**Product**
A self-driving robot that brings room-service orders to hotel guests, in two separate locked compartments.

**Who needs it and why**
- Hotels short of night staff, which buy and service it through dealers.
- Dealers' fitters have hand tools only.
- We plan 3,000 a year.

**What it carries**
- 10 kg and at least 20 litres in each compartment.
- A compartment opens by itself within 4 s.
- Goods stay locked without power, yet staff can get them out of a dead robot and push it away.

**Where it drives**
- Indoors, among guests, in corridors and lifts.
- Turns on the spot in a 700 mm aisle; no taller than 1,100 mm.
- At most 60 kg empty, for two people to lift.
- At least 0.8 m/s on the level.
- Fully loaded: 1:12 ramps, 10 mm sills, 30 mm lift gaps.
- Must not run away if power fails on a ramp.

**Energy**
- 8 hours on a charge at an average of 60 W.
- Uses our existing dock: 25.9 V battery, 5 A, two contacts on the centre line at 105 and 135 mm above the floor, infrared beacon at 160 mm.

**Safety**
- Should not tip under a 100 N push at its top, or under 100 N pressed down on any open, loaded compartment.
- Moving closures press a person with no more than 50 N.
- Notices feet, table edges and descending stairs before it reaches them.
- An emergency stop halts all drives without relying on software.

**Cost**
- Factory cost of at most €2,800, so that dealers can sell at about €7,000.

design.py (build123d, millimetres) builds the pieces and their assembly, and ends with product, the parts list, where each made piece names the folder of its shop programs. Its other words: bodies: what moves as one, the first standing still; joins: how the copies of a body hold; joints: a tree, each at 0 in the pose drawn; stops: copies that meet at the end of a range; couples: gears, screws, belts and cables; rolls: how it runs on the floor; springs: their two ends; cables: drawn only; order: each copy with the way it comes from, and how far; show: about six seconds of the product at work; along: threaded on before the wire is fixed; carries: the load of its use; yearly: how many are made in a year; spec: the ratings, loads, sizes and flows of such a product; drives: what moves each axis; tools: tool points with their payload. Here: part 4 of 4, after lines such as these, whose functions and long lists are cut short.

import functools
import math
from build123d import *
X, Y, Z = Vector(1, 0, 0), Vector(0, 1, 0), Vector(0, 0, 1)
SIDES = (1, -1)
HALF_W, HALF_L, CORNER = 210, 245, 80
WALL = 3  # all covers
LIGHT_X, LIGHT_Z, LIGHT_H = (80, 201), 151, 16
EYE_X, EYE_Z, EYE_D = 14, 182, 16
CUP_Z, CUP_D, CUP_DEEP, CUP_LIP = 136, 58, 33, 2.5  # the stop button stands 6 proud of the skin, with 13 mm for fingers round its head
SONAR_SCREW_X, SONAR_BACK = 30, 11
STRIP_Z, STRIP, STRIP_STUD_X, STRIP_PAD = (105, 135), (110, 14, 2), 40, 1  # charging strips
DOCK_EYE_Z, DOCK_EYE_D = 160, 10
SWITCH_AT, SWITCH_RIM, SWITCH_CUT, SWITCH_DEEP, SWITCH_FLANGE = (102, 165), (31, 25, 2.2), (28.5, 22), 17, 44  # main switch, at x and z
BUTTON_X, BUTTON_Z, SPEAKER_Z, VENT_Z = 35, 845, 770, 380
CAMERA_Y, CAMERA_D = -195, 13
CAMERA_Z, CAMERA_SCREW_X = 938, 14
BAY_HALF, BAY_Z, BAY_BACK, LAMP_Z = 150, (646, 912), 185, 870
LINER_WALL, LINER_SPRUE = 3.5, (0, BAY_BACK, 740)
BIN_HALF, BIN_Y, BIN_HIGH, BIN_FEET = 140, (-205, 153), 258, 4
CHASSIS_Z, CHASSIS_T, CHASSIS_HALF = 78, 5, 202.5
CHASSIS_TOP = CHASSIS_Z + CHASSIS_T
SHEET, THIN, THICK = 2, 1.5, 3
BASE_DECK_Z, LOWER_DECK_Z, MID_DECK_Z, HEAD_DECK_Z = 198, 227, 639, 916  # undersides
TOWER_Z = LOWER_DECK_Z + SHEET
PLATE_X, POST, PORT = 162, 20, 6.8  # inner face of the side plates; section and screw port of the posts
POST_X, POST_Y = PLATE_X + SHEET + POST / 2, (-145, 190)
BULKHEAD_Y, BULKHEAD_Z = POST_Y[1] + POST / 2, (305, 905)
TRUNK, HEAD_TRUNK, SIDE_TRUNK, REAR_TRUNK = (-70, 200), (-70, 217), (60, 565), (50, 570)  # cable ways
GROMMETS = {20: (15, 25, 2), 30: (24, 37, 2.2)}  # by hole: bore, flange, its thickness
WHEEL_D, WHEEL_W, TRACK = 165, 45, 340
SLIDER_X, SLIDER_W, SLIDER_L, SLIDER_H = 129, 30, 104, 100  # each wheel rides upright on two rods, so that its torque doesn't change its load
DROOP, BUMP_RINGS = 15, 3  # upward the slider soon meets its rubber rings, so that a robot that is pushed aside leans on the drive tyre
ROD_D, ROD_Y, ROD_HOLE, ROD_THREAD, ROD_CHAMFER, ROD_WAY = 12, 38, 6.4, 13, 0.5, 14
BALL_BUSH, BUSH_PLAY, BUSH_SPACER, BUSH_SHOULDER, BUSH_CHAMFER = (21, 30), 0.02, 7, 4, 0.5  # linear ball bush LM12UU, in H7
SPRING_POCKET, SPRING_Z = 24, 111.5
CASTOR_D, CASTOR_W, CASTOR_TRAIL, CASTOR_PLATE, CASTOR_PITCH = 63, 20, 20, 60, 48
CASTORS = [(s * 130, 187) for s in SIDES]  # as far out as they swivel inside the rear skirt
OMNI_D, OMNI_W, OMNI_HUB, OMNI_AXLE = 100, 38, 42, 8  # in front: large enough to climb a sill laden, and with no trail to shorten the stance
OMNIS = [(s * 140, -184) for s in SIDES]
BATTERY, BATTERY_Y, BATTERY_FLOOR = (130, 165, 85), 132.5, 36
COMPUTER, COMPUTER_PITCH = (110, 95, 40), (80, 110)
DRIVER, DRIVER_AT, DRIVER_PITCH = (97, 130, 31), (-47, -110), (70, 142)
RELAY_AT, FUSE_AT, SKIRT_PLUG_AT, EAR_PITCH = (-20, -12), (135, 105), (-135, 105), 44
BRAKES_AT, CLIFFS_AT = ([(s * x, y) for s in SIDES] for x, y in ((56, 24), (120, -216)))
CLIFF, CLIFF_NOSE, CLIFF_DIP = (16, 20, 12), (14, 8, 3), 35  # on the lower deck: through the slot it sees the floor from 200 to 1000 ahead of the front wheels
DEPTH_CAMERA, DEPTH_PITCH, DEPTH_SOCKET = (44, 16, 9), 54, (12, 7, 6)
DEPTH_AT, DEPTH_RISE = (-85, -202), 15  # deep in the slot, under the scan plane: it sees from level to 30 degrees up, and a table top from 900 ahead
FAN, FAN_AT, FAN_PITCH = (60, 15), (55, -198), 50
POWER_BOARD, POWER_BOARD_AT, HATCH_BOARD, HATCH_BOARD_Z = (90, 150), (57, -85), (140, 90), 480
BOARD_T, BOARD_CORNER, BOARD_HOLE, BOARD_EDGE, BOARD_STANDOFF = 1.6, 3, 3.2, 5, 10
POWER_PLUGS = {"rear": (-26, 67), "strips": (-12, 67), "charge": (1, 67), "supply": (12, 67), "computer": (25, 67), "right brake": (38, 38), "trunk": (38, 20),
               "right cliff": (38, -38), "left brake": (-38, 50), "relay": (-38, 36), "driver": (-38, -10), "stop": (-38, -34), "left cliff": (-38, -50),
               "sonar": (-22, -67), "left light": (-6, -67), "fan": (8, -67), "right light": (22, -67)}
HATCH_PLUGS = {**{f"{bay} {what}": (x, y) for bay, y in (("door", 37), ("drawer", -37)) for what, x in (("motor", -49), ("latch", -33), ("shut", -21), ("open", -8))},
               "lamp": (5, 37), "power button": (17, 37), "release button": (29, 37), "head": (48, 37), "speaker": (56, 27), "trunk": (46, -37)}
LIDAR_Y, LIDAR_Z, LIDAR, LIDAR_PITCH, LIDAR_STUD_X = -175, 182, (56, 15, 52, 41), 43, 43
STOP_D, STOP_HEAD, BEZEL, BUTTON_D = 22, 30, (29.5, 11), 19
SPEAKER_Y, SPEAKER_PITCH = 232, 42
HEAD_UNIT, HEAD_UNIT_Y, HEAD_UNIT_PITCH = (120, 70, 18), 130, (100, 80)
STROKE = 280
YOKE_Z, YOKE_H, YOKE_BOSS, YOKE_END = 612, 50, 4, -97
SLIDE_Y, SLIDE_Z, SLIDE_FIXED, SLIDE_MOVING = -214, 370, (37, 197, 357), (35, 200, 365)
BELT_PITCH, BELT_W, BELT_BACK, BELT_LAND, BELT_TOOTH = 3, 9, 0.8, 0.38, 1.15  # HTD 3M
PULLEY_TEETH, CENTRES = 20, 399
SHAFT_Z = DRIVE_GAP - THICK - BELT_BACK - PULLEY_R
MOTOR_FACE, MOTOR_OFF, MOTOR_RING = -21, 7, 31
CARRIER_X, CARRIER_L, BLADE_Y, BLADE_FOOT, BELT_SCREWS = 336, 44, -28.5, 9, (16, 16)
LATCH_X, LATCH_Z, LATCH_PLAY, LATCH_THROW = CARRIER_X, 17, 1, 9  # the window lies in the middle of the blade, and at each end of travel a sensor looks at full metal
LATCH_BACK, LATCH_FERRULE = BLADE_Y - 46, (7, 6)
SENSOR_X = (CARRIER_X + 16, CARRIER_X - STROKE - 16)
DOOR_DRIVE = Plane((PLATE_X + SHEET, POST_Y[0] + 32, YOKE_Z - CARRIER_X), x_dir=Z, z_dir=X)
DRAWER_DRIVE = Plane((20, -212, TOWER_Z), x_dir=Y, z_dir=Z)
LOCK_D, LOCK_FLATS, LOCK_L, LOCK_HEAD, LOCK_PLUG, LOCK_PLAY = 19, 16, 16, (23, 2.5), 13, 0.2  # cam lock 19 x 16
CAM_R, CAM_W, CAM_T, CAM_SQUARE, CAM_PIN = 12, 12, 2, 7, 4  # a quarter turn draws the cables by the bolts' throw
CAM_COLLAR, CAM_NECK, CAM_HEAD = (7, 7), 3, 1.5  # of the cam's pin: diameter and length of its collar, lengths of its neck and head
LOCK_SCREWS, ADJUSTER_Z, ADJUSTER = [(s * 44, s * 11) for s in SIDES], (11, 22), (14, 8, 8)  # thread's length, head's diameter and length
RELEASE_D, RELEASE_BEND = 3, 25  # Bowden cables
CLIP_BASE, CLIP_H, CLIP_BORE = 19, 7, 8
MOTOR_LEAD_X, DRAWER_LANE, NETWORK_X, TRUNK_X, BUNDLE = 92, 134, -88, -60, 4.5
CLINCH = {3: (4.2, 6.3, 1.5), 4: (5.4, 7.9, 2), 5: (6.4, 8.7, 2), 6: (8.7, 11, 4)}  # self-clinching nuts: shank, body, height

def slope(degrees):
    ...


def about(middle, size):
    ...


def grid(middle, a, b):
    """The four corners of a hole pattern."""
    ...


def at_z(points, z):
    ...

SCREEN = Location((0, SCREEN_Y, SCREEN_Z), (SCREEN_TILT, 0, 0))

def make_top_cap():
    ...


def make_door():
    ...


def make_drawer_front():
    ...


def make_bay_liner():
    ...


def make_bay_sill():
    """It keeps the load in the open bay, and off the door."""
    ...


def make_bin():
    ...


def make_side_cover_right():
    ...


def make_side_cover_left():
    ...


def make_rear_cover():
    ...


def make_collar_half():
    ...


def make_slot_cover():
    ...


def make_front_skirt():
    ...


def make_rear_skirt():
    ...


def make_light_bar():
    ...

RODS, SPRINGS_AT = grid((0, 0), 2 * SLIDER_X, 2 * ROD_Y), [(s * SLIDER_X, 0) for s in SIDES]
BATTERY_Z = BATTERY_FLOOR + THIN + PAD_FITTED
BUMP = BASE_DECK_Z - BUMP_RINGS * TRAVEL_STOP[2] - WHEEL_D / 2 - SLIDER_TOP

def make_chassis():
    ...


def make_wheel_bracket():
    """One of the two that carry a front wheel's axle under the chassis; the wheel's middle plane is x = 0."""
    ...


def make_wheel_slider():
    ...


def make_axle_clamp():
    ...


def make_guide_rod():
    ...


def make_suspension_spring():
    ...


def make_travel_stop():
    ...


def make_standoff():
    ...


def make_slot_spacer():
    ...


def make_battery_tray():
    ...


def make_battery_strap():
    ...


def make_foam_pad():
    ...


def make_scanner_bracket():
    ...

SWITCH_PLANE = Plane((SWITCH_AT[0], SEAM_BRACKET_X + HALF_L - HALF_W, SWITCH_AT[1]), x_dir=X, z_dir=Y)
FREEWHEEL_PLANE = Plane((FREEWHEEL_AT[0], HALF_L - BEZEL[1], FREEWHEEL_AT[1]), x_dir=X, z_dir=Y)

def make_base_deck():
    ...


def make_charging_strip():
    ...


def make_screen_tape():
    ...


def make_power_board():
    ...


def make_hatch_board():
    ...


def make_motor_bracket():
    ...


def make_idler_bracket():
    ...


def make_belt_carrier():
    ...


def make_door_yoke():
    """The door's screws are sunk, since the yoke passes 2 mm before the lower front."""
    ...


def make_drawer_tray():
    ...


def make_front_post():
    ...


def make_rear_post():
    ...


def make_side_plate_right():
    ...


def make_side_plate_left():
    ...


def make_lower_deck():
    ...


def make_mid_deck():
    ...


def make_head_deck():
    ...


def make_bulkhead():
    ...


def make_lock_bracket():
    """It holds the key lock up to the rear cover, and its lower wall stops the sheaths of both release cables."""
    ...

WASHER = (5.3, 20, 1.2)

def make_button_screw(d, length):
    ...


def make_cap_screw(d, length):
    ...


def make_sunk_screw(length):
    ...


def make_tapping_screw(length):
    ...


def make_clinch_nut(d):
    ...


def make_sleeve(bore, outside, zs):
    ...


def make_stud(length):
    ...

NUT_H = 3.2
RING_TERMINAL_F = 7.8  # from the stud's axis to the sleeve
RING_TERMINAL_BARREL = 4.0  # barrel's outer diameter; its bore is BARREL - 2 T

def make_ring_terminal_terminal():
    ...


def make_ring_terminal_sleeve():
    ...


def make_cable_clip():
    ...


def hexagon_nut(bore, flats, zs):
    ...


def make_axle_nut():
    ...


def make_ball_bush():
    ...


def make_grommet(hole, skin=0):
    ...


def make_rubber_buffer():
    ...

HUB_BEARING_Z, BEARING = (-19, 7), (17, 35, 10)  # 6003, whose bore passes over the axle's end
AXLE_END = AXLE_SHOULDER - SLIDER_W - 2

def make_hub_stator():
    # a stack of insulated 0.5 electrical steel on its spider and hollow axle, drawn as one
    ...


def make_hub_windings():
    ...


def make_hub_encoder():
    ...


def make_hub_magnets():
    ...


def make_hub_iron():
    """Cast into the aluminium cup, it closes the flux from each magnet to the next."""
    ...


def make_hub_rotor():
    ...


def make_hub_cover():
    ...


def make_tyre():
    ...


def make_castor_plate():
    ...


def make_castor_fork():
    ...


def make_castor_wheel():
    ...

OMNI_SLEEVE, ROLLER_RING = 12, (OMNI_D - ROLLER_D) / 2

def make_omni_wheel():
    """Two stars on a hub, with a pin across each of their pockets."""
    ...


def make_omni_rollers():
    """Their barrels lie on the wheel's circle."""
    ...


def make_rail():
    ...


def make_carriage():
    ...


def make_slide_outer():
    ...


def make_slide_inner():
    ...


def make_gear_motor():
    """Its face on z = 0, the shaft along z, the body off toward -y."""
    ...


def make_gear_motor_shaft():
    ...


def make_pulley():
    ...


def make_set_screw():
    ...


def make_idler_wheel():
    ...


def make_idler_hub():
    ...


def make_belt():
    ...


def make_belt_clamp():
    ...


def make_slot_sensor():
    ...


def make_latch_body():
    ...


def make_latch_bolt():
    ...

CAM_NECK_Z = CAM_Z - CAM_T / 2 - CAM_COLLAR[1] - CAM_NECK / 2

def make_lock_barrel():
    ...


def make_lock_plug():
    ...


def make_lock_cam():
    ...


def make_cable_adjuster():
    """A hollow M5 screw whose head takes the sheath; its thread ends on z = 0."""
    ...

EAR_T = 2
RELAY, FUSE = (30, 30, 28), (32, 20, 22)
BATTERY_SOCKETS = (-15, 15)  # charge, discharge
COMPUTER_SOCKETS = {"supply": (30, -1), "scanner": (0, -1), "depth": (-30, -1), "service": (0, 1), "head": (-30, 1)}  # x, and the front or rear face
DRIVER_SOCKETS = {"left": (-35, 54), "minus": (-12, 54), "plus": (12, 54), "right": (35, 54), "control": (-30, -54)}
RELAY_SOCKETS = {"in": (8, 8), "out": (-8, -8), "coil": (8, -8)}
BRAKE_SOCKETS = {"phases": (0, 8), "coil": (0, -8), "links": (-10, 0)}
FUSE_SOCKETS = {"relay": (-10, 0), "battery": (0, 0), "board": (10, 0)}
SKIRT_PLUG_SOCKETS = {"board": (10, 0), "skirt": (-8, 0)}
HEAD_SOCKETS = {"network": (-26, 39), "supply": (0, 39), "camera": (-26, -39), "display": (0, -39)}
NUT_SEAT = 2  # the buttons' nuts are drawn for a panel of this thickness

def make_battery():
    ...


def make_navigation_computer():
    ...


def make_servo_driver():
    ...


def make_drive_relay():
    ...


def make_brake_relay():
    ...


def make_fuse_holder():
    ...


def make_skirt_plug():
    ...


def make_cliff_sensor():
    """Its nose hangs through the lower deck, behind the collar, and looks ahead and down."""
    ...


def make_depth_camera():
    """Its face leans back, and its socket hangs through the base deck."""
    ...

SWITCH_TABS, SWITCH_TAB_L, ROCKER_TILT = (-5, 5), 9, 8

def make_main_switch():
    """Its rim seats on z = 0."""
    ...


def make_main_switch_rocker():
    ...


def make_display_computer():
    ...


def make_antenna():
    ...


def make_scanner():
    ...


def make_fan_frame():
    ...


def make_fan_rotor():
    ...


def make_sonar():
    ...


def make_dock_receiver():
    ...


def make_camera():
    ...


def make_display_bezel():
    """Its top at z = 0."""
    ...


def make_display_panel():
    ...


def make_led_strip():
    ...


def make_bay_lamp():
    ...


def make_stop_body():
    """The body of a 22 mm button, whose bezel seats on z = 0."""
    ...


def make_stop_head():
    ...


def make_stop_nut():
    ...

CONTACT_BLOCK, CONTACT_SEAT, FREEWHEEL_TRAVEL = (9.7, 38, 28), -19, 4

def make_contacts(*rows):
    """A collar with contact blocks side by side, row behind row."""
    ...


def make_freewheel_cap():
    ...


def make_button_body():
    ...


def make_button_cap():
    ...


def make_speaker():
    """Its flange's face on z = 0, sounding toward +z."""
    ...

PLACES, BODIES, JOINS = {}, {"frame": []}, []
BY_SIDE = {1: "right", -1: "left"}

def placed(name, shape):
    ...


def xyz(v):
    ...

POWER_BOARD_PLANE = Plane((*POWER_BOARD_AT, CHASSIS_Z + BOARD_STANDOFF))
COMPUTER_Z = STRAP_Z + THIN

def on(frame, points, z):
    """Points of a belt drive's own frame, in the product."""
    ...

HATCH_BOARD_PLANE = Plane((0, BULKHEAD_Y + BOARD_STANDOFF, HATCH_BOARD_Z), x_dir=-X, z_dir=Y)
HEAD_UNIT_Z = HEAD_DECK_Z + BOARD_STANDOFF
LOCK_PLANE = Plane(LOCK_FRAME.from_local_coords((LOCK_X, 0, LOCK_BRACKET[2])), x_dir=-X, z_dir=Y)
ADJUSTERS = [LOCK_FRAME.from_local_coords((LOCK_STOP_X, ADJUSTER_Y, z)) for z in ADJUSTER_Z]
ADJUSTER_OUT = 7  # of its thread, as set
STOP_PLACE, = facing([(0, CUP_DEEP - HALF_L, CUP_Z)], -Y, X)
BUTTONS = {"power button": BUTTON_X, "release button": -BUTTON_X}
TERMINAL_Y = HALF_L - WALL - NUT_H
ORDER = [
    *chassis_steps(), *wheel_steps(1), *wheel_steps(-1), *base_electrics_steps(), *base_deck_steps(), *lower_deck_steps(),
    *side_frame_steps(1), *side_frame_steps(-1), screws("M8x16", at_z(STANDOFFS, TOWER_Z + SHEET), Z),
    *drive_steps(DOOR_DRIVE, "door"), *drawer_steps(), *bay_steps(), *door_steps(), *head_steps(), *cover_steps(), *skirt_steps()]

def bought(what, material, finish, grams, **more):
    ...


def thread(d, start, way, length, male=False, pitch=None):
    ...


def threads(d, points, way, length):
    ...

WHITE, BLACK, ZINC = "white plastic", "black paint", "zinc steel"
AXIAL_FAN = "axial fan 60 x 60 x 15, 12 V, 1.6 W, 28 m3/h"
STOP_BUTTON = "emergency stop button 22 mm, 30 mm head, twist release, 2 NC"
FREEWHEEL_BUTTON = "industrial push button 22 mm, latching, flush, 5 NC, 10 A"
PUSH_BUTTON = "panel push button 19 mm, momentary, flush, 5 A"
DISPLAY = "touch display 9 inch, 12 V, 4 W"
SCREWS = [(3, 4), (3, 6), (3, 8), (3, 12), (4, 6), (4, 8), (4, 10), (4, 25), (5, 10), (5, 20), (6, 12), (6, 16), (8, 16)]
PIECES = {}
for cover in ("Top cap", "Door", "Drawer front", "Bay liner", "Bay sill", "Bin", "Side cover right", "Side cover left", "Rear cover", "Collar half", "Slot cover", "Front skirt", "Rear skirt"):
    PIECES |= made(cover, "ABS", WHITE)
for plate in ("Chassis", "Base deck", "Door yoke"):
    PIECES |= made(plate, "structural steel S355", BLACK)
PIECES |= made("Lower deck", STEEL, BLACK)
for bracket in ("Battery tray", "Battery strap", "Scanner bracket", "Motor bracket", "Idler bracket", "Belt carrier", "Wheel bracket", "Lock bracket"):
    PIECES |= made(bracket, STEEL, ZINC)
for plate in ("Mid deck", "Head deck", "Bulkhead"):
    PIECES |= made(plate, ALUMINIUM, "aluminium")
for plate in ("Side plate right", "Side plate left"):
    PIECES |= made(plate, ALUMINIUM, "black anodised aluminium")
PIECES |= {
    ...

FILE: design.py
    "Display panel": bought(DISPLAY, "glass", "#3f63b5 plastic", 160),
    "Laser scanner": bought("laser scanner 360 degrees, 25 m, 5 V, 2 W", "PC", "black plastic", 105, threads=threads(3, at_z(grid((0, 0), LIDAR_PITCH, LIDAR_PITCH), 0), Z, 6)),
    "Sonar": bought("ultrasonic range sensor 5 V, 0.1 W", "ABS", "black plastic", 15),
    "Camera": bought("USB camera 5 V, 1 W", "ABS", "black plastic", 8),
    "Speaker": bought("speaker 52 mm, 4 ohm, 5 W", "steel", BLACK, 75),
    "LED strip": bought("LED strip 12 V, 1 W, self-adhesive", "silicone", WHITE, 4),
    "Bay lamp": bought("LED bar 24 V, 2 W, self-adhesive", "PC", WHITE, 25),
    "Fan frame": bought(AXIAL_FAN, "PBT", "black plastic", 24),
    "Fan rotor": bought(AXIAL_FAN, "PBT", "dark grey plastic", 17),
    "Stop button body": bought(STOP_BUTTON, "PA6", "black plastic", 14, threads=[thread(STOP_D, (0, 0, -0.5), -Z, 12.5, True, 1.5)]),
    "Stop button head": bought(STOP_BUTTON, "PA6", "#8c1c28 plastic", 9),
    "Stop button nut": bought(STOP_BUTTON, "PA6", "grey plastic", 4, threads=[thread(STOP_D, (0, 0, -NUT_SEAT), -Z, 6, False, 1.5)]),
    "Stop button contacts": bought(STOP_BUTTON, "PA6", "grey plastic", 28),
    "Freewheel button body": bought(FREEWHEEL_BUTTON, "PA6", "black plastic", 14, threads=[thread(STOP_D, (0, 0, -0.5), -Z, 12.5, True, 1.5)]),
    "Freewheel button cap": bought(FREEWHEEL_BUTTON, "PA6", "yellow plastic", 2),
    "Freewheel button nut": bought(FREEWHEEL_BUTTON, "PA6", "grey plastic", 4, threads=[thread(STOP_D, (0, 0, -NUT_SEAT), -Z, 6, False, 1.5)]),
    "Freewheel button contacts": bought(FREEWHEEL_BUTTON, "PA6", "grey plastic", 60),
    "Button body": bought(PUSH_BUTTON, "stainless steel 304", "stainless steel", 22, threads=[thread(BUTTON_D, (0, 0, 0), -Z, 16, True, 1)]),
    "Button cap": bought(PUSH_BUTTON, "stainless steel 304", "stainless steel", 4),
    "Button nut": bought(PUSH_BUTTON, "brass", "nickel", 4, threads=[thread(BUTTON_D, (0, 0, -NUT_SEAT), -Z, 3, False, 1)]),
    **{f"Grommet {hole}": bought(f"rubber grommet for a {hole} mm hole, {hole} x {size[0]}, 2 mm panel", "rubber", "black rubber", round(hole ** 2 / 200, 1), flexible=True)
       for hole, size in GROMMETS.items()},
    "Blind grommet": bought("rubber grommet, blind, for a 30 mm hole, 30 x 24, 2 mm panel", "rubber", "black rubber", 5, flexible=True),
    "Cable clip": bought("self-adhesive cable clip, 19 x 19, for 8 mm", "PA6", "black plastic", 1.2),
    "Ring terminal": bought("crimp ring terminal M4, blue, 1.5-2.5 mm2", "copper, tinned", "tin", 0.74),
    "Terminal sleeve": bought("crimp ring terminal M4, blue, 1.5-2.5 mm2", "pvc", "blue plastic", 0.09),
    "Large washer": bought("large or penny washer M5, 20 x 1.2, zinc steel", "mild steel", ZINC, 2.8),
    **{f"Screw M{d}x{length}": {"bought": f"ISO7380 M{d}x{length}"} for d, length in SCREWS},
    "Screw M3x12 cap": {"bought": "ISO4762 M3x12"},
    **{f"Screw M3x{length} sunk": {"bought": f"ISO10642 M3x{length}"} for length in (8, 10)},
    **{f"Screw {size}": {"bought": f"ISO4762 {size}"} for size in ("M6x30", "M8x60")},
    **{f"Screw 3.5x{length}": {"bought": f"TAPPING 3.5x{length}"} for length in (9.5, 13)},
    **{f"Clinch nut M{d}": {"bought": f"CLINCH M{d}"} for d in CLINCH},
    "Set screw": {"bought": "ISO4026 M3x4"},
    **{f"Stud M4x{length}": {"bought": f"STUD M4x{length}"} for length in (12, 16)},
    "Nut M4": {"bought": "ISO4032 M4"},
    "Nut M8": {"bought": "ISO7040 M8"},
    "Board standoff": {"bought": "STANDOFF M3x10"},
    "Insert M3": {"bought": "INSERT M3x4"},
    "Insert M4": {"bought": "INSERT M4x6"},
}


# ---------------------------------------------------------------- axes

JOINTS, STOPS, COUPLES, DRIVES, SPRINGS = [], [], [], [], []


def joint(kind, moves, at, axis, carrier="frame", **more):
    JOINTS.append({"name": moves, "type": kind, "on": carrier, "moves": moves, "at": xyz(at), "axis": xyz(axis), **more})


def stop(name, at, *between):
    STOPS.append({"joint": name, "at": at, "between": list(between)})


for k, s in enumerate(SIDES, 1):
    slider, wheel = BY_SIDE[s] + " slider", BY_SIDE[s] + " wheel"
    joint("slide", slider, (s * SLIDER_X, 0, WHEEL_D / 2), Z, range=[-DROOP, BUMP])
    first = 2 * (1 + BUMP_RINGS) * (k - 1) + 1
    stop(slider, -DROOP, f"Wheel slider-{k}", f"Travel stop-{first}")
    stop(slider, BUMP, f"Wheel slider-{k}", f"Travel stop-{first + 2}")
    SPRINGS.append({"copy": f"Suspension spring-{k}", "from": ["frame", [*SPRINGS_AT[k - 1], BASE_DECK_Z]], "to": [slider, [*SPRINGS_AT[k - 1], SPRING_Z]]})
    joint("hinge", wheel, (s * TRACK / 2, 0, WHEEL_D / 2), X, slider)
    # there is no friction brake: whenever its coil is dead, the brake relay shorts the motor's windings, unless the freewheel button is latched in
    DRIVES.append({"joint": wheel, "by": [f"Hub stator-{k}", f"Hub rotor-{k}"], "rated": 5, "peak": 12, "speed": 700, "brake": False})
    joint("hinge", BY_SIDE[s] + " front wheel", (*OMNIS[k - 1], OMNI_D / 2), X)

for k, (x, y) in enumerate(CASTORS, 1):
    joint("hinge", f"castor fork {k}", (x, y, CHASSIS_Z), Z)
    joint("hinge", f"castor wheel {k}", (x, y + CASTOR_TRAIL, CASTOR_D / 2), X, f"castor fork {k}")

for k, (body, frame) in enumerate((("drawer", DRAWER_DRIVE), ("door", DOOR_DRIVE)), 1):
    guide = (0, SLIDE_Y, SLIDE_Z) if body == "drawer" else (0, POST_Y[0], YOKE_Z)
    # door and drawer share the room before the lower front: the hatch board starts neither until the other's sensor says shut, which is not listed
    joint("slide", body, guide, -frame.x_dir, range=[0, STROKE], after={body + " bolt": LATCH_THROW})
    stop(body, 0, f"Belt carrier-{k}", f"End buffer-{2 * k - 1}")
    stop(body, STROKE, f"Belt carrier-{k}", f"End buffer-{2 * k}")
    DRIVES.append({"joint": body, "by": [f"Gear motor-{k}", f"Gear motor shaft-{k}"], "rated": 36, "peak": 40, "speed": 90, "brake": False})
    # the motor first draws the carrier against its buffer, which takes the door's weight off the bolt, and only then is the bolt drawn
    joint("slide", body + " bolt", on(frame, [(LATCH_X, BLADE_Y)], LATCH_Z)[0], -frame.y_dir, range=[0, LATCH_THROW])
    DRIVES.append({"joint": body + " bolt", "by": [f"Latch-{k}", f"Latch bolt-{k}"], "rated": 3, "peak": 5, "speed": 200, "brake": False})
    for wheel, x in ((" pulley", CENTRES), (" idler", 0)):
        joint("hinge", body + wheel, on(frame, [(x, 0)], SHAFT_Z)[0], -frame.y_dir)
    COUPLES += [
        {"follows": body + " pulley", "drive": body, "ratio": 360 / (PULLEY_TEETH * BELT_PITCH), "between": [f"Pulley-{k}", f"Belt clamp-{k}"], "belt": f"Belt-{k}"},
        {"follows": body + " idler", "drive": body + " pulley", "between": [f"Idler wheel-{k}", f"Pulley-{k}"], "belt": f"Belt-{k}"}]

joint("hinge", "fan", (*FAN_AT, CHASSIS_TOP), Z)
joint("hinge", "main switch", SWITCH_PLANE.offset(SWITCH_RIM[2] / 2).origin, SWITCH_PLANE.y_dir, range=[0, 2 * ROCKER_TILT])
joint("slide", "stop button", STOP_PLACE.position, Y, range=[0, 5])
joint("slide", "freewheel button", FREEWHEEL_PLANE.origin, -Y, range=[0, FREEWHEEL_TRAVEL])
joint("hinge", "release key", LOCK_PLANE.origin, Y, range=[0, 90])
for body, x in BUTTONS.items():
    joint("slide", body, (x, HALF_L, BUTTON_Z), -Y, range=[0, 2.5])


# ---------------------------------------------------------------- harness


def lead(d, colour, *points, start="frame", bend=None):
    """A cable along straight runs between the points, with bends of a little over three diameters or of the radius bend; its first bend lies on the body start."""
    points = [Vector(p) for p in points]
    ways = [(b - a).normalized() for a, b in zip(points, points[1:])]
    marks = [(points[0], ways[0])]
    for p, a, b in zip(points[1:], ways, ways[1:]):
        reach = (bend or 3.3 * d) * slope(a.get_angle(b) / 2)
        marks += [(p - a * reach, a), (p + b * reach, b)]
    marks.append((points[-1], ways[-1]))
    return {"d": d, "finish": colour + " plastic", "through": [[start if k < 3 else "frame", xyz(p), xyz(way)] for k, (p, way) in enumerate(marks)]}


def plugged(at, sockets, z):
    """For sockets that open upward: a way out of each, as its floor and the point above it at a given height."""
    return lambda name, height: [(at[0] + sockets[name][0], at[1] + sockets[name][1], level) for level in (z, height)]


def hatch_plug(name, y):
    foot = HATCH_BOARD_PLANE.from_local_coords((*HATCH_PLUGS[name], BOARD_T))
    return [(foot.X, y, foot.Z), foot]


def head_plug(name, run):
    x, y = HEAD_SOCKETS[name]
    return [(x, HEAD_UNIT_Y + y + math.copysign(out, y), HEAD_UNIT_Z + 10) for out in (run, 0)]


def battery_plug(x, run, rise=0):
    return [(x, BATTERY_Y + BATTERY[1] / 2 + 6 + out, BATTERY_Z + BATTERY[2] - 14 + rise) for out in (0, run)]


def computer_plug(name, run):
    x, end = COMPUTER_SOCKETS[name]
    return [(x, BATTERY_Y + end * (COMPUTER[1] / 2 + out), COMPUTER_Z + COMPUTER[2] / 2) for out in (-8, run)]


def switch_tab(k, run):
    return [SWITCH_PLANE.from_local_coords((SWITCH_TABS[k], 0, -SWITCH_DEEP - SWITCH_TAB_L - out)) for out in (0, run)]


def beside(points, dx, dy=0):
    return [(x + dx, y + dy, z) for x, y, z in points]


BOARD_PLUG = plugged(POWER_BOARD_AT, POWER_PLUGS, POWER_BOARD_PLANE.origin.Z + BOARD_T)
DRIVER_PLUG = plugged(DRIVER_AT, DRIVER_SOCKETS, CHASSIS_TOP + DRIVER[2] + 2)
SKIRT_PLUG = plugged(SKIRT_PLUG_AT, SKIRT_PLUG_SOCKETS, CHASSIS_TOP + FUSE[2] + 2)


def power_cables():
    board, driver = BOARD_PLUG, DRIVER_PLUG
    relay = plugged(RELAY_AT, RELAY_SOCKETS, CHASSIS_TOP + RELAY[2] + 2)
    fuse = plugged(FUSE_AT, FUSE_SOCKETS, CHASSIS_TOP + FUSE[2] + 2)
    charge, discharge = BATTERY_SOCKETS
    plus, minus, ground, charger = battery_plug(discharge + 2, 14), battery_plug(discharge - 6, 14), battery_plug(discharge + 8, 9), battery_plug(charge, 14, 4.5)
    tab, (_, back, low), high = switch_tab(0, 18), plus[1], charger[1][2]
    cables = [
        lead(4, "red", *plus, (tab[1].X, back, low), (tab[1].X, tab[1].Y, low), *tab[::-1]),
        lead(4, "red", *switch_tab(1, 26), *fuse("battery", SWITCH_AT[1])[::-1]),
        lead(4, "red", *fuse("relay", 140), (20, 50, 140), *relay("in", 140)[::-1]),
        lead(4, "red", *relay("out", 134), *driver("plus", 134)[::-1]),
        lead(4, "black", *minus, (-76, back, low), (-76, 20, low), (-62, -25, 145), *driver("minus", 145)[::-1]),
        lead(2.5, "red", *fuse("board", 124), (130, 75, 124), (86, 40, 124), *beside(board("supply", 124), -2)[::-1]),
        lead(2.5, "black", *ground, (82, ground[1][1], low), (82, 5, low), *beside(board("supply", low), 2)[::-1]),
        lead(4, "grey", *charger, (76, back, high), (76, 10, high), *board("charge", high)[::-1]),
        lead(4, "grey", *beside(SKIRT_PLUG("board", 146), 0, 1.5), (-50, 62, 146), (15, 25, 146), *board("strips", 146)[::-1]),
        lead(2.5, "grey", *relay("coil", 127), *board("relay", 127)[::-1])]
    for (s, name), at in zip(BY_SIDE.items(), BRAKES_AT):
        brake, x, top = plugged(at, BRAKE_SOCKETS, CHASSIS_TOP + RELAY[2] + 2), s * MOTOR_LEAD_X, BASE_DECK_Z - CLIP_H
        cables += [lead(5.5, "black", (s * (TRACK / 2 + AXLE_END), 0, WHEEL_D / 2), (x, 0, WHEEL_D / 2), (x, 0, top), *driver(name, top)[::-1], start=name + " slider"),
                   lead(4, "black", *beside(driver(name, 167), 6), *brake("phases", 167)[::-1]),
                   lead(2, "grey", *brake("coil", 131), *board(name + " brake", 131)[::-1])]
    return cables


def base_cables():
    board, behind, trunk, network = BOARD_PLUG, BULKHEAD_Y + SHEET + CLIP_H, TRUNK[0] + 4, TRUNK[0] - 5
    head = computer_plug("head", 40)
    return [
        lead(3, "grey", *DRIVER_PLUG("control", 135), *board("driver", 135)[::-1]),
        lead(4, "grey", *board("computer", 158), (30, 15, 158), *computer_plug("supply", 40)[::-1]),
        lead(3, "grey", (0, LIDAR_Y + LIDAR[0] / 2, 189), (0, -125, 189), (0, -90, 180), (0, 0, 180), *computer_plug("scanner", 40)[::-1]),
        lead(2, "grey", (FAN_AT[0] + FAN[0] / 2, FAN_AT[1], 90), (97, FAN_AT[1], 90), (97, FAN_AT[1], 118), *board("fan", 118)[::-1]),
        lead(3, "grey", *beside(SKIRT_PLUG("board", 137), 0, -2), (-50, 48, 137), (-15, 25, 134), *board("rear", 134)[::-1]),
        lead(3, "grey", (*DEPTH_AT, BASE_DECK_Z + SHEET - DEPTH_SOCKET[2]), (*DEPTH_AT, 174), (-30, -100, 174), (-30, 0, 174), *computer_plug("depth", 30)[::-1]),
        # the trunk passes before the battery and along its left, so that the battery comes out at the back
        lead(6, "black", *board("trunk", 176), (72, 48, 176), (trunk, 48, 176), (trunk, TRUNK[1], 176), (trunk, TRUNK[1], 250), (TRUNK_X, behind, 290), (TRUNK_X, behind, 360),
             (-46, 234, 405), *hatch_plug("trunk", 234)),
        lead(4, "blue", *head, (network, TRUNK[1], head[1][2]), (network, TRUNK[1], 250), (NETWORK_X, behind, 295), (NETWORK_X, behind, 800),
             (HEAD_TRUNK[0] - 3.5, HEAD_TRUNK[1], 880), (HEAD_TRUNK[0] - 3.5, HEAD_TRUNK[1], HEAD_UNIT_Z + 10), *head_plug("network", 15))]


def freewheel_cables():
    """Four cores from each brake relay, two for each of its shorting links, and two from the drive relay's coil."""
    def contacts(x, y, run):
        return [FREEWHEEL_PLANE.from_local_coords((x, y, CONTACT_SEAT - 2 * CONTACT_BLOCK[2] - out)) for out in (run, 0)]

    right, left = (plugged(at, BRAKE_SOCKETS, CHASSIS_TOP + RELAY[2] + 2) for at in BRAKES_AT)
    relay = plugged(RELAY_AT, RELAY_SOCKETS, CHASSIS_TOP + RELAY[2] + 2)
    return [
        lead(5, "black", *right("links", 165), (-20, 68, 165), (-97, 68, 165), *contacts(5, 0, 30)),
        lead(5, "black", *left("links", 153), (-107, 70, 153), *contacts(-5, 12, 30)),
        lead(2.5, "grey", *beside(relay("coil", 159), -2, 2), (-97, 58, 159), *contacts(5, 12, 30))]


def cliff_cables():
    """Along the clips of the lower deck, and down beside the trunk."""
    low, high, (x, y), cables = TOWER_Z + CLIP_H, TOWER_Z + 23, TRUNK, []
    for (s, name), at in zip(BY_SIDE.items(), CLIFFS_AT):
        lane, level = s * (DRAWER_LANE + 2.2), 170.5 - 1.5 * s
        rear = [(lane, 228, low), (0, 228, low), (x, 228, low + 8)] if s > 0 else [(lane, 150, low), (lane, y - 7, low + 8)]
        across_y, along_x, drop = (42, 66, 140) if s > 0 else (37, 13, 135)
        base = [(x, across_y, level), (along_x, across_y, level), (along_x, -30, level), (along_x, -108, drop)]
        cables.append(lead(2, "grey", (*at, TOWER_Z + CLIFF[2] + 2), (*at, high), (lane, -190, high), (lane, -130, low), *rear,
                           (x, y + 7 * s, low + 8), (x, y + 7 * s, level), *base, *BOARD_PLUG(name + " cliff", drop)[::-1]))
    return cables


def release_cables():
    """A sheath from each bolt to its adjuster, and the wire from there to the lock's cam."""
    drawer, door = (frame.from_local_coords((LATCH_X, LATCH_BACK - 1, LATCH_Z)) for frame in (DRAWER_DRIVE, DOOR_DRIVE))
    near, far = (p - (ADJUSTER_OUT + 3) * Z for p in ADJUSTERS)
    ways = [[drawer, (150, drawer.Y, drawer.Z), (150, 214, drawer.Z), (150, 214, 290), (near.X, near.Y, 390), near],
            [door, (door.X, 85, door.Z), (193, 150, 440), (193, 200, 410), (160, far.Y, 400), (far.X, far.Y, 400), far]]
    eyes = [LOCK_PLANE.from_local_coords((CAM_R, -CAM_PIN / 2, CAM_NECK_Z + s * CAM_NECK / 4)) for s in SIDES]
    wires = [lead(1, "grey", end, end + (ADJUSTER[0] + 7) * Z, eye) | {"finish": "stainless steel"} for end, eye in zip((far, near), eyes)]
    return [lead(RELEASE_D, "black", *way, bend=RELEASE_BEND) for way in ways] + wires

def skirt_cables():
    """Their service loops let each skirt stand off by 200, which bares its sockets from the side."""
    board, inner, terminal_y = BOARD_PLUG, HALF_L - WALL, TERMINAL_Y - RING_TERMINAL_BARREL / 2
    sensor_back = inner - SONAR_BACK - EAR_T
    cables = [
        lead(3, "grey", (5, STOP_PLACE.position.Y + 47, CUP_Z), (5, -148, CUP_Z), (-140, -148, 146), (-140, -119, 146), *board("stop", 146)[::-1]),
        lead(2.5, "grey", (15, -sensor_back, EYE_Z), (15, -216, EYE_Z), *at_z([(150, -205), (150, -100), (110, -100)], 170), *board("sonar", 170)[::-1]),
        lead(2, "grey", (90, 1.5 - inner, LIGHT_Z), *at_z([(90, -205), (160, -195), (160, -90), (120, -90)], LIGHT_Z), *board("right light", LIGHT_Z)[::-1]),
        lead(2, "grey", (-90, 1.5 - inner, LIGHT_Z), (-90, -205, LIGHT_Z), *at_z([(-165, -190), (-165, -135), (51, -135)], 160), *board("left light", 160)[::-1])]
    starts = [[(-STRIP_STUD_X - RING_TERMINAL_F - 4, terminal_y, z), (-100, terminal_y, z)] for z in STRIP_Z]
    levels = (124, STRIP_Z[1], 130, 140)  # of the loops, under the freewheel button
    starts += [[(-15, sensor_back, z), (-15, 220, z), (-45, 220, z), (-80, 220, low), (-100, 220, low)] for z, low in zip((DOCK_EYE_Z, EYE_Z), levels[2:])]
    for start, d, colour, z, pin in zip(starts, (3, 3, 2.5, 2.5), ("black", "red", "grey", "grey"), levels, ((-2, 2), (2, 2), (-2, -2), (2, -2))):
        cables.append(lead(d, colour, *start, *at_z([(-100, 130), (-130, 130), (-130, 210), (-165, 210)], z), *beside(SKIRT_PLUG("skirt", z), *pin)[::-1]))
    return cables


def drive_ends(frame):
    """Where the leads of a belt drive leave its motor, latch and sensors: all toward the frame's -y."""
    ends = {"motor": (CENTRES + MOTOR_OFF + 11, MOTOR_FACE - 65, SHAFT_Z), "latch": (LATCH_X, LATCH_BACK, 9), "shut": (SENSOR_X[0], BLADE_Y - 6.5, 13), "open": (SENSOR_X[1], BLADE_Y - 6.5, 13)}
    return {name: frame.from_local_coords(p) for name, p in ends.items()}


def tower_cables():
    cables, door, drawer = [], drive_ends(DOOR_DRIVE), drive_ends(DRAWER_DRIVE)
    for k, (name, d, sy, sz) in enumerate((("motor", 3.5, 1, 1), ("latch", 2.5, -1, -1), ("shut", 2, -1, 1), ("open", 2, 1, -1))):
        p, y, z = door[name], SIDE_TRUNK[0] + sy * BUNDLE, SIDE_TRUNK[1] + sz * BUNDLE
        x, high, back = REAR_TRUNK[0] + sy * BUNDLE, REAR_TRUNK[1] + sz * BUNDLE, 232 - 3 * k
        off = PLATE_X + SHEET + CLIP_H if name == "open" else p.X
        outside = [(off, -22, p.Z), (off, -22, z)] if name == "latch" else [(off, y, p.Z)]
        cables.append(lead(d, "grey", p, *outside, (off, y, z), (135, y, z), (x, 170, high), (x, back, high), *hatch_plug("door " + name, back)))
        p, lane = drawer[name], DRAWER_LANE - 4 * (3 - k)
        low, y = TOWER_Z + CLIP_H if name == "open" else p.Z, p.Y if name == "motor" else 208 + 4 * k
        rear = [] if name == "motor" else [(lane, y, low)]
        cables.append(lead(d, "grey", p, (lane, p.Y, low), *rear, (lane, y, 274 + 5 * k), (60 - 10 * k, back, 335 + 20 * k), *hatch_plug("drawer " + name, back)))
    return cables + [
        lead(2, "grey", (0, BAY_BACK - LINER_WALL, LAMP_Z), (0, 226, LAMP_Z), (55, 226, LAMP_Z), (55, 226, 700), *hatch_plug("lamp", 226)),
        lead(4, "grey", *hatch_plug("head", 230)[::-1], (HEAD_TRUNK[0] + 3, 230, 800), (HEAD_TRUNK[0] + 3, HEAD_TRUNK[1], 880),
             (HEAD_TRUNK[0] + 3, HEAD_TRUNK[1], HEAD_UNIT_Z + 16), *head_plug("supply", 25))]


def cover_cables():
    """Their service loops let the rear cover and the cap stand off by 200 while they are plugged in."""
    leads = [(2, "grey", [(x, HALF_L - 34, BUTTON_Z - 1.4)], hatch_plug(name, 222)) for name, x in BUTTONS.items()]
    leads += [(1.2, colour, [(x, SPEAKER_Y - 10, SPEAKER_Z + s) for x in (-20, -44 - s)], beside(hatch_plug("speaker", 222), -s)) for s, colour in ((-1, "red"), (1, "black"))]
    cables = []
    for k, (d, colour, start, end) in enumerate(leads):
        y = 208 + 3 * k
        cables.append(lead(d, colour, *start, (*start[-1][:2], 726 - 3 * k), (140, y, 690), (140, y, 650), (end[0][0], y, 600 + 10 * k), (*end[0][:2], 560), *end))
    return cables + [
        lead(3, "black", *[(SCREEN * Pos(0, y, -11.5)).position for y in (40, 60)], (150, 40, 930), (150, 68, 930), *head_plug("display", 23)),
        lead(2, "black", *[(0, CAMERA_Y + y, CAMERA_Z - 1) for y in (12, 40)], (-150, -130, 926), (-150, 68, 926), *head_plug("camera", 23))]


CABLES = power_cables() + freewheel_cables() + base_cables() + cliff_cables() + skirt_cables() + tower_cables() + release_cables() + cover_cables()


if __name__ == "__main__":
    assembly = Compound(children=[
        *placed("Top cap", make_top_cap()),  # Top cap
        *placed("Door", make_door()),  # Door
        *placed("Drawer front", make_drawer_front()),  # Drawer front
        *placed("Bay liner", make_bay_liner()),  # Bay liner
        *placed("Bay sill", make_bay_sill()),  # Bay sill
        *placed("Bin", make_bin()),  # Bin
        *placed("Side cover right", make_side_cover_right()),  # Side cover right
        *placed("Side cover left", make_side_cover_left()),  # Side cover left
        *placed("Rear cover", make_rear_cover()),  # Rear cover
        *placed("Collar half", make_collar_half()),  # Collar half
        *placed("Slot cover", make_slot_cover()),  # Slot cover
        *placed("Front skirt", make_front_skirt()),  # Front skirt
        *placed("Rear skirt", make_rear_skirt()),  # Rear skirt
        *placed("Chassis", make_chassis()),  # Chassis
        *placed("Base deck", make_base_deck()),  # Base deck
        *placed("Lower deck", make_lower_deck()),  # Lower deck
        *placed("Door yoke", make_door_yoke()),  # Door yoke
        *placed("Battery tray", make_battery_tray()),  # Battery tray
        *placed("Battery strap", make_battery_strap()),  # Battery strap
        *placed("Scanner bracket", make_scanner_bracket()),  # Scanner bracket
        *placed("Motor bracket", make_motor_bracket()),  # Motor bracket
        *placed("Idler bracket", make_idler_bracket()),  # Idler bracket
        *placed("Belt carrier", make_belt_carrier()),  # Belt carrier
        *placed("Wheel bracket", make_wheel_bracket()),  # Wheel bracket
        *placed("Lock bracket", make_lock_bracket()),  # Lock bracket
        *placed("Mid deck", make_mid_deck()),  # Mid deck
        *placed("Head deck", make_head_deck()),  # Head deck
        *placed("Bulkhead", make_bulkhead()),  # Bulkhead
        *placed("Side plate right", make_side_plate_right()),  # Side plate right
        *placed("Side plate left", make_side_plate_left()),  # Side plate left
        *placed("Drawer tray", make_drawer_tray()),  # Drawer tray
        *placed("Light bar", make_light_bar()),  # Light bar
        *placed("Front post", make_front_post()),  # Front post
        *placed("Rear post", make_rear_post()),  # Rear post
        *placed("Axle clamp", make_axle_clamp()),  # Axle clamp
        *placed("Wheel slider", make_wheel_slider()),  # Wheel slider
        *placed("Guide rod", make_guide_rod()),  # Guide rod
        *placed("Standoff", make_standoff()),  # Standoff
        *placed("Slot spacer", make_slot_spacer()),  # Slot spacer
        *placed("Suspension spring", make_suspension_spring()),  # Suspension spring
        *placed("Travel stop", make_travel_stop()),  # Travel stop
        *placed("Foam pad", make_foam_pad()),  # Foam pad
        *placed("Screen tape", make_screen_tape()),  # Screen tape
        *placed("Charging strip", make_charging_strip()),  # Charging strip
        *placed("Power board", make_power_board()),  # Power board
        *placed("Hatch board", make_hatch_board()),  # Hatch board
        *placed("Hub stator", make_hub_stator()),  # Hub stator
        *placed("Hub windings", make_hub_windings()),  # Hub windings
        *placed("Hub encoder", make_hub_encoder()),  # Hub encoder
        *placed("Hub bearing inner ring", make_sleeve(BEARING[0], 21.4, (0, BEARING[2]))),  # Hub bearing inner ring
        *placed("Hub bearing outer ring", make_sleeve(21.5, BEARING[1], (0, BEARING[2]))),  # Hub bearing outer ring
        *placed("Hub rotor", make_hub_rotor()),  # Hub rotor
        *placed("Hub back iron", make_hub_iron()),  # Hub back iron
        *placed("Hub magnets", make_hub_magnets()),  # Hub magnets
        *placed("Hub cover", make_hub_cover()),  # Hub cover
        *placed("Tyre", make_tyre()),  # Tyre
        *placed("Castor plate", make_castor_plate()),  # Castor plate
        *placed("Castor fork", make_castor_fork()),  # Castor fork
        *placed("Castor wheel", make_castor_wheel()),  # Castor wheel
        *placed("Omni sleeve", make_sleeve(OMNI_AXLE + 0.1, OMNI_SLEEVE, about(0, OMNI_HUB))),  # Omni sleeve
        *placed("Omni wheel", make_omni_wheel()),  # Omni wheel
        *placed("Omni rollers", make_omni_rollers()),  # Omni rollers
        *placed("Ball bush", make_ball_bush()),  # Ball bush
        *placed("Bush spacer", make_sleeve(ROD_WAY, BALL_BUSH[0] - 1, (0, BUSH_SPACER))),  # Bush spacer
        *placed("Spring spigot", make_rubber_buffer()),  # Spring spigot
        *placed("Door rail", make_rail()),  # Door rail
        *placed("Door carriage", make_carriage()),  # Door carriage
        *placed("Slide outer rail", make_slide_outer()),  # Slide outer rail
        *placed("Slide inner rail", make_slide_inner()),  # Slide inner rail
        *placed("Gear motor", make_gear_motor()),  # Gear motor
        *placed("Gear motor shaft", make_gear_motor_shaft()),  # Gear motor shaft
        *placed("Pulley", make_pulley()),  # Pulley
        *placed("Idler hub", make_idler_hub()),  # Idler hub
        *placed("Idler wheel", make_idler_wheel()),  # Idler wheel
        *placed("Belt", make_belt()),  # Belt
        *placed("Belt clamp", make_belt_clamp()),  # Belt clamp
        *placed("End sensor", make_slot_sensor()),  # End sensor
        *placed("End buffer", make_rubber_buffer()),  # End buffer
        *placed("Latch", make_latch_body()),  # Latch
        *placed("Latch bolt", make_latch_bolt()),  # Latch bolt
        *placed("Lock barrel", make_lock_barrel()),  # Lock barrel
        *placed("Lock plug", make_lock_plug()),  # Lock plug
        *placed("Lock cam", make_lock_cam()),  # Lock cam
        *placed("Lock nut", hexagon_nut(LOCK_D, 22, (-3, 0))),  # Lock nut
        *placed("Cable adjuster", make_cable_adjuster()),  # Cable adjuster
        *placed("Battery", make_battery()),  # Battery
        *placed("Fuse holder", make_fuse_holder()),  # Fuse holder
        *placed("Drive relay", make_drive_relay()),  # Drive relay
        *placed("Brake relay", make_brake_relay()),  # Brake relay
        *placed("Main switch", make_main_switch()),  # Main switch
        *placed("Main switch rocker", make_main_switch_rocker()),  # Main switch rocker
        *placed("Skirt plug", make_skirt_plug()),  # Skirt plug
        *placed("Servo driver", make_servo_driver()),  # Servo driver
        *placed("Navigation computer", make_navigation_computer()),  # Navigation computer
        *placed("Display computer", make_display_computer()),  # Display computer
        *placed("Antenna", make_antenna()),  # Antenna
        *placed("Display", make_display_bezel()),  # Display
        *placed("Display panel", make_display_panel()),  # Display panel
        *placed("Laser scanner", make_scanner()),  # Laser scanner
        *placed("Sonar", make_sonar()),  # Sonar
        *placed("Cliff sensor", make_cliff_sensor()),  # Cliff sensor
        *placed("Depth camera", make_depth_camera()),  # Depth camera
        *placed("Dock receiver", make_dock_receiver()),  # Dock receiver
        *placed("Camera", make_camera()),  # Camera
        *placed("Speaker", make_speaker()),  # Speaker
        *placed("LED strip", make_led_strip()),  # LED strip
        *placed("Bay lamp", make_bay_lamp()),  # Bay lamp
        *placed("Fan frame", make_fan_frame()),  # Fan frame
        *placed("Fan rotor", make_fan_rotor()),  # Fan rotor
        *placed("Stop button body", make_stop_body()),  # Stop button body
        *placed("Stop button head", make_stop_head()),  # Stop button head
        *placed("Stop button nut", make_stop_nut()),  # Stop button nut
        *placed("Stop button contacts", make_contacts(2)),  # Stop button contacts
        *placed("Freewheel button body", make_stop_body()),  # Freewheel button body
        *placed("Freewheel button cap", make_freewheel_cap()),  # Freewheel button cap
        *placed("Freewheel button nut", make_stop_nut()),  # Freewheel button nut
        *placed("Freewheel button contacts", make_contacts(3, 2)),  # Freewheel button contacts
        *placed("Button body", make_button_body()),  # Button body
        *placed("Button cap", make_button_cap()),  # Button cap
        *placed("Button nut", hexagon_nut(BUTTON_D, 22, (-NUT_SEAT - 3, -NUT_SEAT))),  # Button nut
        *placed("Grommet 20", make_grommet(20)),  # Grommet 20
        *placed("Grommet 30", make_grommet(30)),  # Grommet 30
        *placed("Blind grommet", make_grommet(30, skin=0.8)),  # Blind grommet
        *placed("Cable clip", make_cable_clip()),  # Cable clip
        *placed("Ring terminal", make_ring_terminal_terminal()),  # Ring terminal
        *placed("Terminal sleeve", make_ring_terminal_sleeve()),  # Terminal sleeve
        *placed("Large washer", make_sleeve(*WASHER[:2], (0, WASHER[2]))),  # Large washer
        *placed("Screw M3x4", make_button_screw(3, 4)),  # Screw M3x4
        *placed("Screw M3x6", make_button_screw(3, 6)),  # Screw M3x6
        *placed("Screw M3x8", make_button_screw(3, 8)),  # Screw M3x8
        *placed("Screw M3x12", make_button_screw(3, 12)),  # Screw M3x12
        *placed("Screw M4x6", make_button_screw(4, 6)),  # Screw M4x6
        *placed("Screw M4x8", make_button_screw(4, 8)),  # Screw M4x8
        *placed("Screw M4x10", make_button_screw(4, 10)),  # Screw M4x10
        *placed("Screw M4x25", make_button_screw(4, 25)),  # Screw M4x25
        *placed("Screw M5x10", make_button_screw(5, 10)),  # Screw M5x10
        *placed("Screw M5x20", make_button_screw(5, 20)),  # Screw M5x20
        *placed("Screw M6x12", make_button_screw(6, 12)),  # Screw M6x12
        *placed("Screw M6x16", make_button_screw(6, 16)),  # Screw M6x16
        *placed("Screw M8x16", make_button_screw(8, 16)),  # Screw M8x16
        *placed("Screw M3x12 cap", make_cap_screw(3, 12)),  # Screw M3x12 cap
        *placed("Screw M3x8 sunk", make_sunk_screw(8)),  # Screw M3x8 sunk
        *placed("Screw M3x10 sunk", make_sunk_screw(10)),  # Screw M3x10 sunk
        *placed("Screw M6x30", make_cap_screw(6, 30)),  # Screw M6x30
        *placed("Screw M8x60", make_cap_screw(8, 60)),  # Screw M8x60
        *placed("Screw 3.5x9.5", make_tapping_screw(9.5)),  # Screw 3.5x9.5
        *placed("Screw 3.5x13", make_tapping_screw(13)),  # Screw 3.5x13
        *placed("Clinch nut M3", make_clinch_nut(3)),  # Clinch nut M3
        *placed("Clinch nut M4", make_clinch_nut(4)),  # Clinch nut M4
        *placed("Clinch nut M5", make_clinch_nut(5)),  # Clinch nut M5
        *placed("Clinch nut M6", make_clinch_nut(6)),  # Clinch nut M6
        *placed("Set screw", make_set_screw()),  # Set screw
        *placed("Stud M4x12", make_stud(12)),  # Stud M4x12
        *placed("Stud M4x16", make_stud(16)),  # Stud M4x16
        *placed("Nut M4", hexagon_nut(4, 7, (0, NUT_H))),  # Nut M4
        *placed("Nut M8", make_axle_nut()),  # Nut M8
        *placed("Board standoff", make_sleeve(3, CLINCH[3][0], (0, BOARD_STANDOFF))),  # Board standoff
        *placed("Insert M3", make_sleeve(3, 4, (-4, 0))),  # Insert M3
        *placed("Insert M4", make_sleeve(4, 5, (-6, 0))),  # Insert M4
    ])

PAYLOAD = 10  # kg in each bay

product = {
    "name": "Hotel room delivery robot",
    "yearly": 3000,
    "pieces": PIECES,
    "bodies": BODIES,
    "joins": JOINS,
    "joints": JOINTS,
    "stops": STOPS,
    "couples": COUPLES,
    "springs": SPRINGS,
    "drives": DRIVES,
    "tools": [{"on": "Bin-1", "at": [0, sum(BIN_Y) / 2, SLIDE_Z], "payload_kg": PAYLOAD}],
    "rolls": {"along": [0, -1, 0], "wheels": [["right wheel", "Tyre-1"], ["left wheel", "Tyre-2"], ["right front wheel", "Omni rollers-1"], ["left front wheel", "Omni rollers-2"],
                                              ["castor wheel 1", "Castor wheel-1"], ["castor wheel 2", "Castor wheel-2"]]},
    # Rails
    #   25.9 V, 30 A   battery, over the main switch to both fuses
    #   charge, 5 A    from the two strips over the power board's diodes and 7 A fuse to the battery's charge socket; off the dock the strips are dead
    #   run, 2 A       25.9 V over the stop button's first contact: the coils of all three relays, the servo driver's enable and precharge, and up the
    #                  trunk cable the H-bridges and latches of door and drawer; without it, the key in the rear cover draws both latches
    #   drive 25.9 V   over the 30 A fuse and the drive relay to the servo driver, 2 x 6 A rated and 2 x 15 A peak; the power board fills the driver's
    #                  capacitors before the relay closes, and reads this rail over the relay's lead to find a welded contact
    #   25.9 V, 5 A    power board, over the 7.5 A fuse and its own; from there 3 A up the trunk cable to the hatch board
    #   12 V, 3 A      a converter on each board, switched by the power button over its controller: navigation computer with scanner and
    #                  depth camera, fan and light bars; display computer and display
    #   5 V, 3 A       a converter on each board, on with the main switch: sonars, cliff sensors, dock receiver; end sensors and motor encoders
    #   3.3 V, 0.1 A   a regulator on each board: controller, CAN transceiver, and the gyro on the power board
    # Loads and inputs
    #   hub motors with Hall sensors and encoders   servo driver, "left" and "right", by the black cables through the axles
    #   brake relays                                their break contacts short each motor's three phases at the driver's terminals, after a stop,
    #                                               a blown fuse or a flat battery; the power board's "brake" sockets hold them open
    #   freewheel button                            latched in, four of its break contacts open those shorting links, by a black lead from each relay, so
    #                                               that a dead robot can be pushed; the fifth lies in the drive relay's coil lead, so that it can't drive
    #   servo driver, computer and hatch board      CAN, from the power board's "driver", "computer" and "trunk"
    #   relays, fan, light bars                     low-side switches of the power board, each by its grey lead
    #   stop button (both contacts), front sonar    power board, "stop" and "sonar"
    #   cliff sensors                               power board, "cliff"; they report a drop, or a foot on the floor, in time to stop from full speed
    #   a knock                                     the power board's accelerometer and the servo driver's current; either stops the drives
    #   rear sonar, dock receiver, strips           power board, "rear" and "strips", over the skirt plug
    #   scanner, depth camera                       navigation computer, USB; the blue network cable goes on to the display computer
    #   door and drawer motors with encoders        an H-bridge each on the hatch board, by a six-core lead; it is held to 0.33 A (40 N at the belt), and
    #                                               to 0.18 A while the door's weight helps; a stall reverses the motor
    #   latches, bay lamp                           low-side switches of the hatch board
    #   end sensors, power and release buttons      inputs of the hatch board
    #   display, camera                             display computer, which the hatch board's "head" supplies
    #   speaker                                     hatch board, "speaker", and from there by two cores of the "head" lead to the display computer
    "cables": CABLES,
    "order": ORDER,
    "show": [
        {"light": True, "seconds": 0.2},
        {"move": {"roll": 500}, "seconds": 1.5},
        {"move": {"door bolt": LATCH_THROW, "drawer bolt": LATCH_THROW}, "seconds": 0.2},
        {"move": {"door": STROKE}, "seconds": 1.3},
        {"move": {"door": 0}, "seconds": 1.1},
        {"move": {"drawer": STROKE}, "seconds": 1.3},
        {"move": {"drawer": 0}, "seconds": 1.1},
        {"move": {"door bolt": 0, "drawer bolt": 0}, "seconds": 0.2}],
    "carries": [{"on": ["Bin-1"], "newtons": 10 * PAYLOAD}, {"on": ["Bay liner-1"], "newtons": 10 * PAYLOAD}],
    "spec": {"size": [2 * HALF_W, 2 * HALF_L, 966], "grams": 50000, "volts": 25.9, "watts": 60, "run_hours": 8},
}
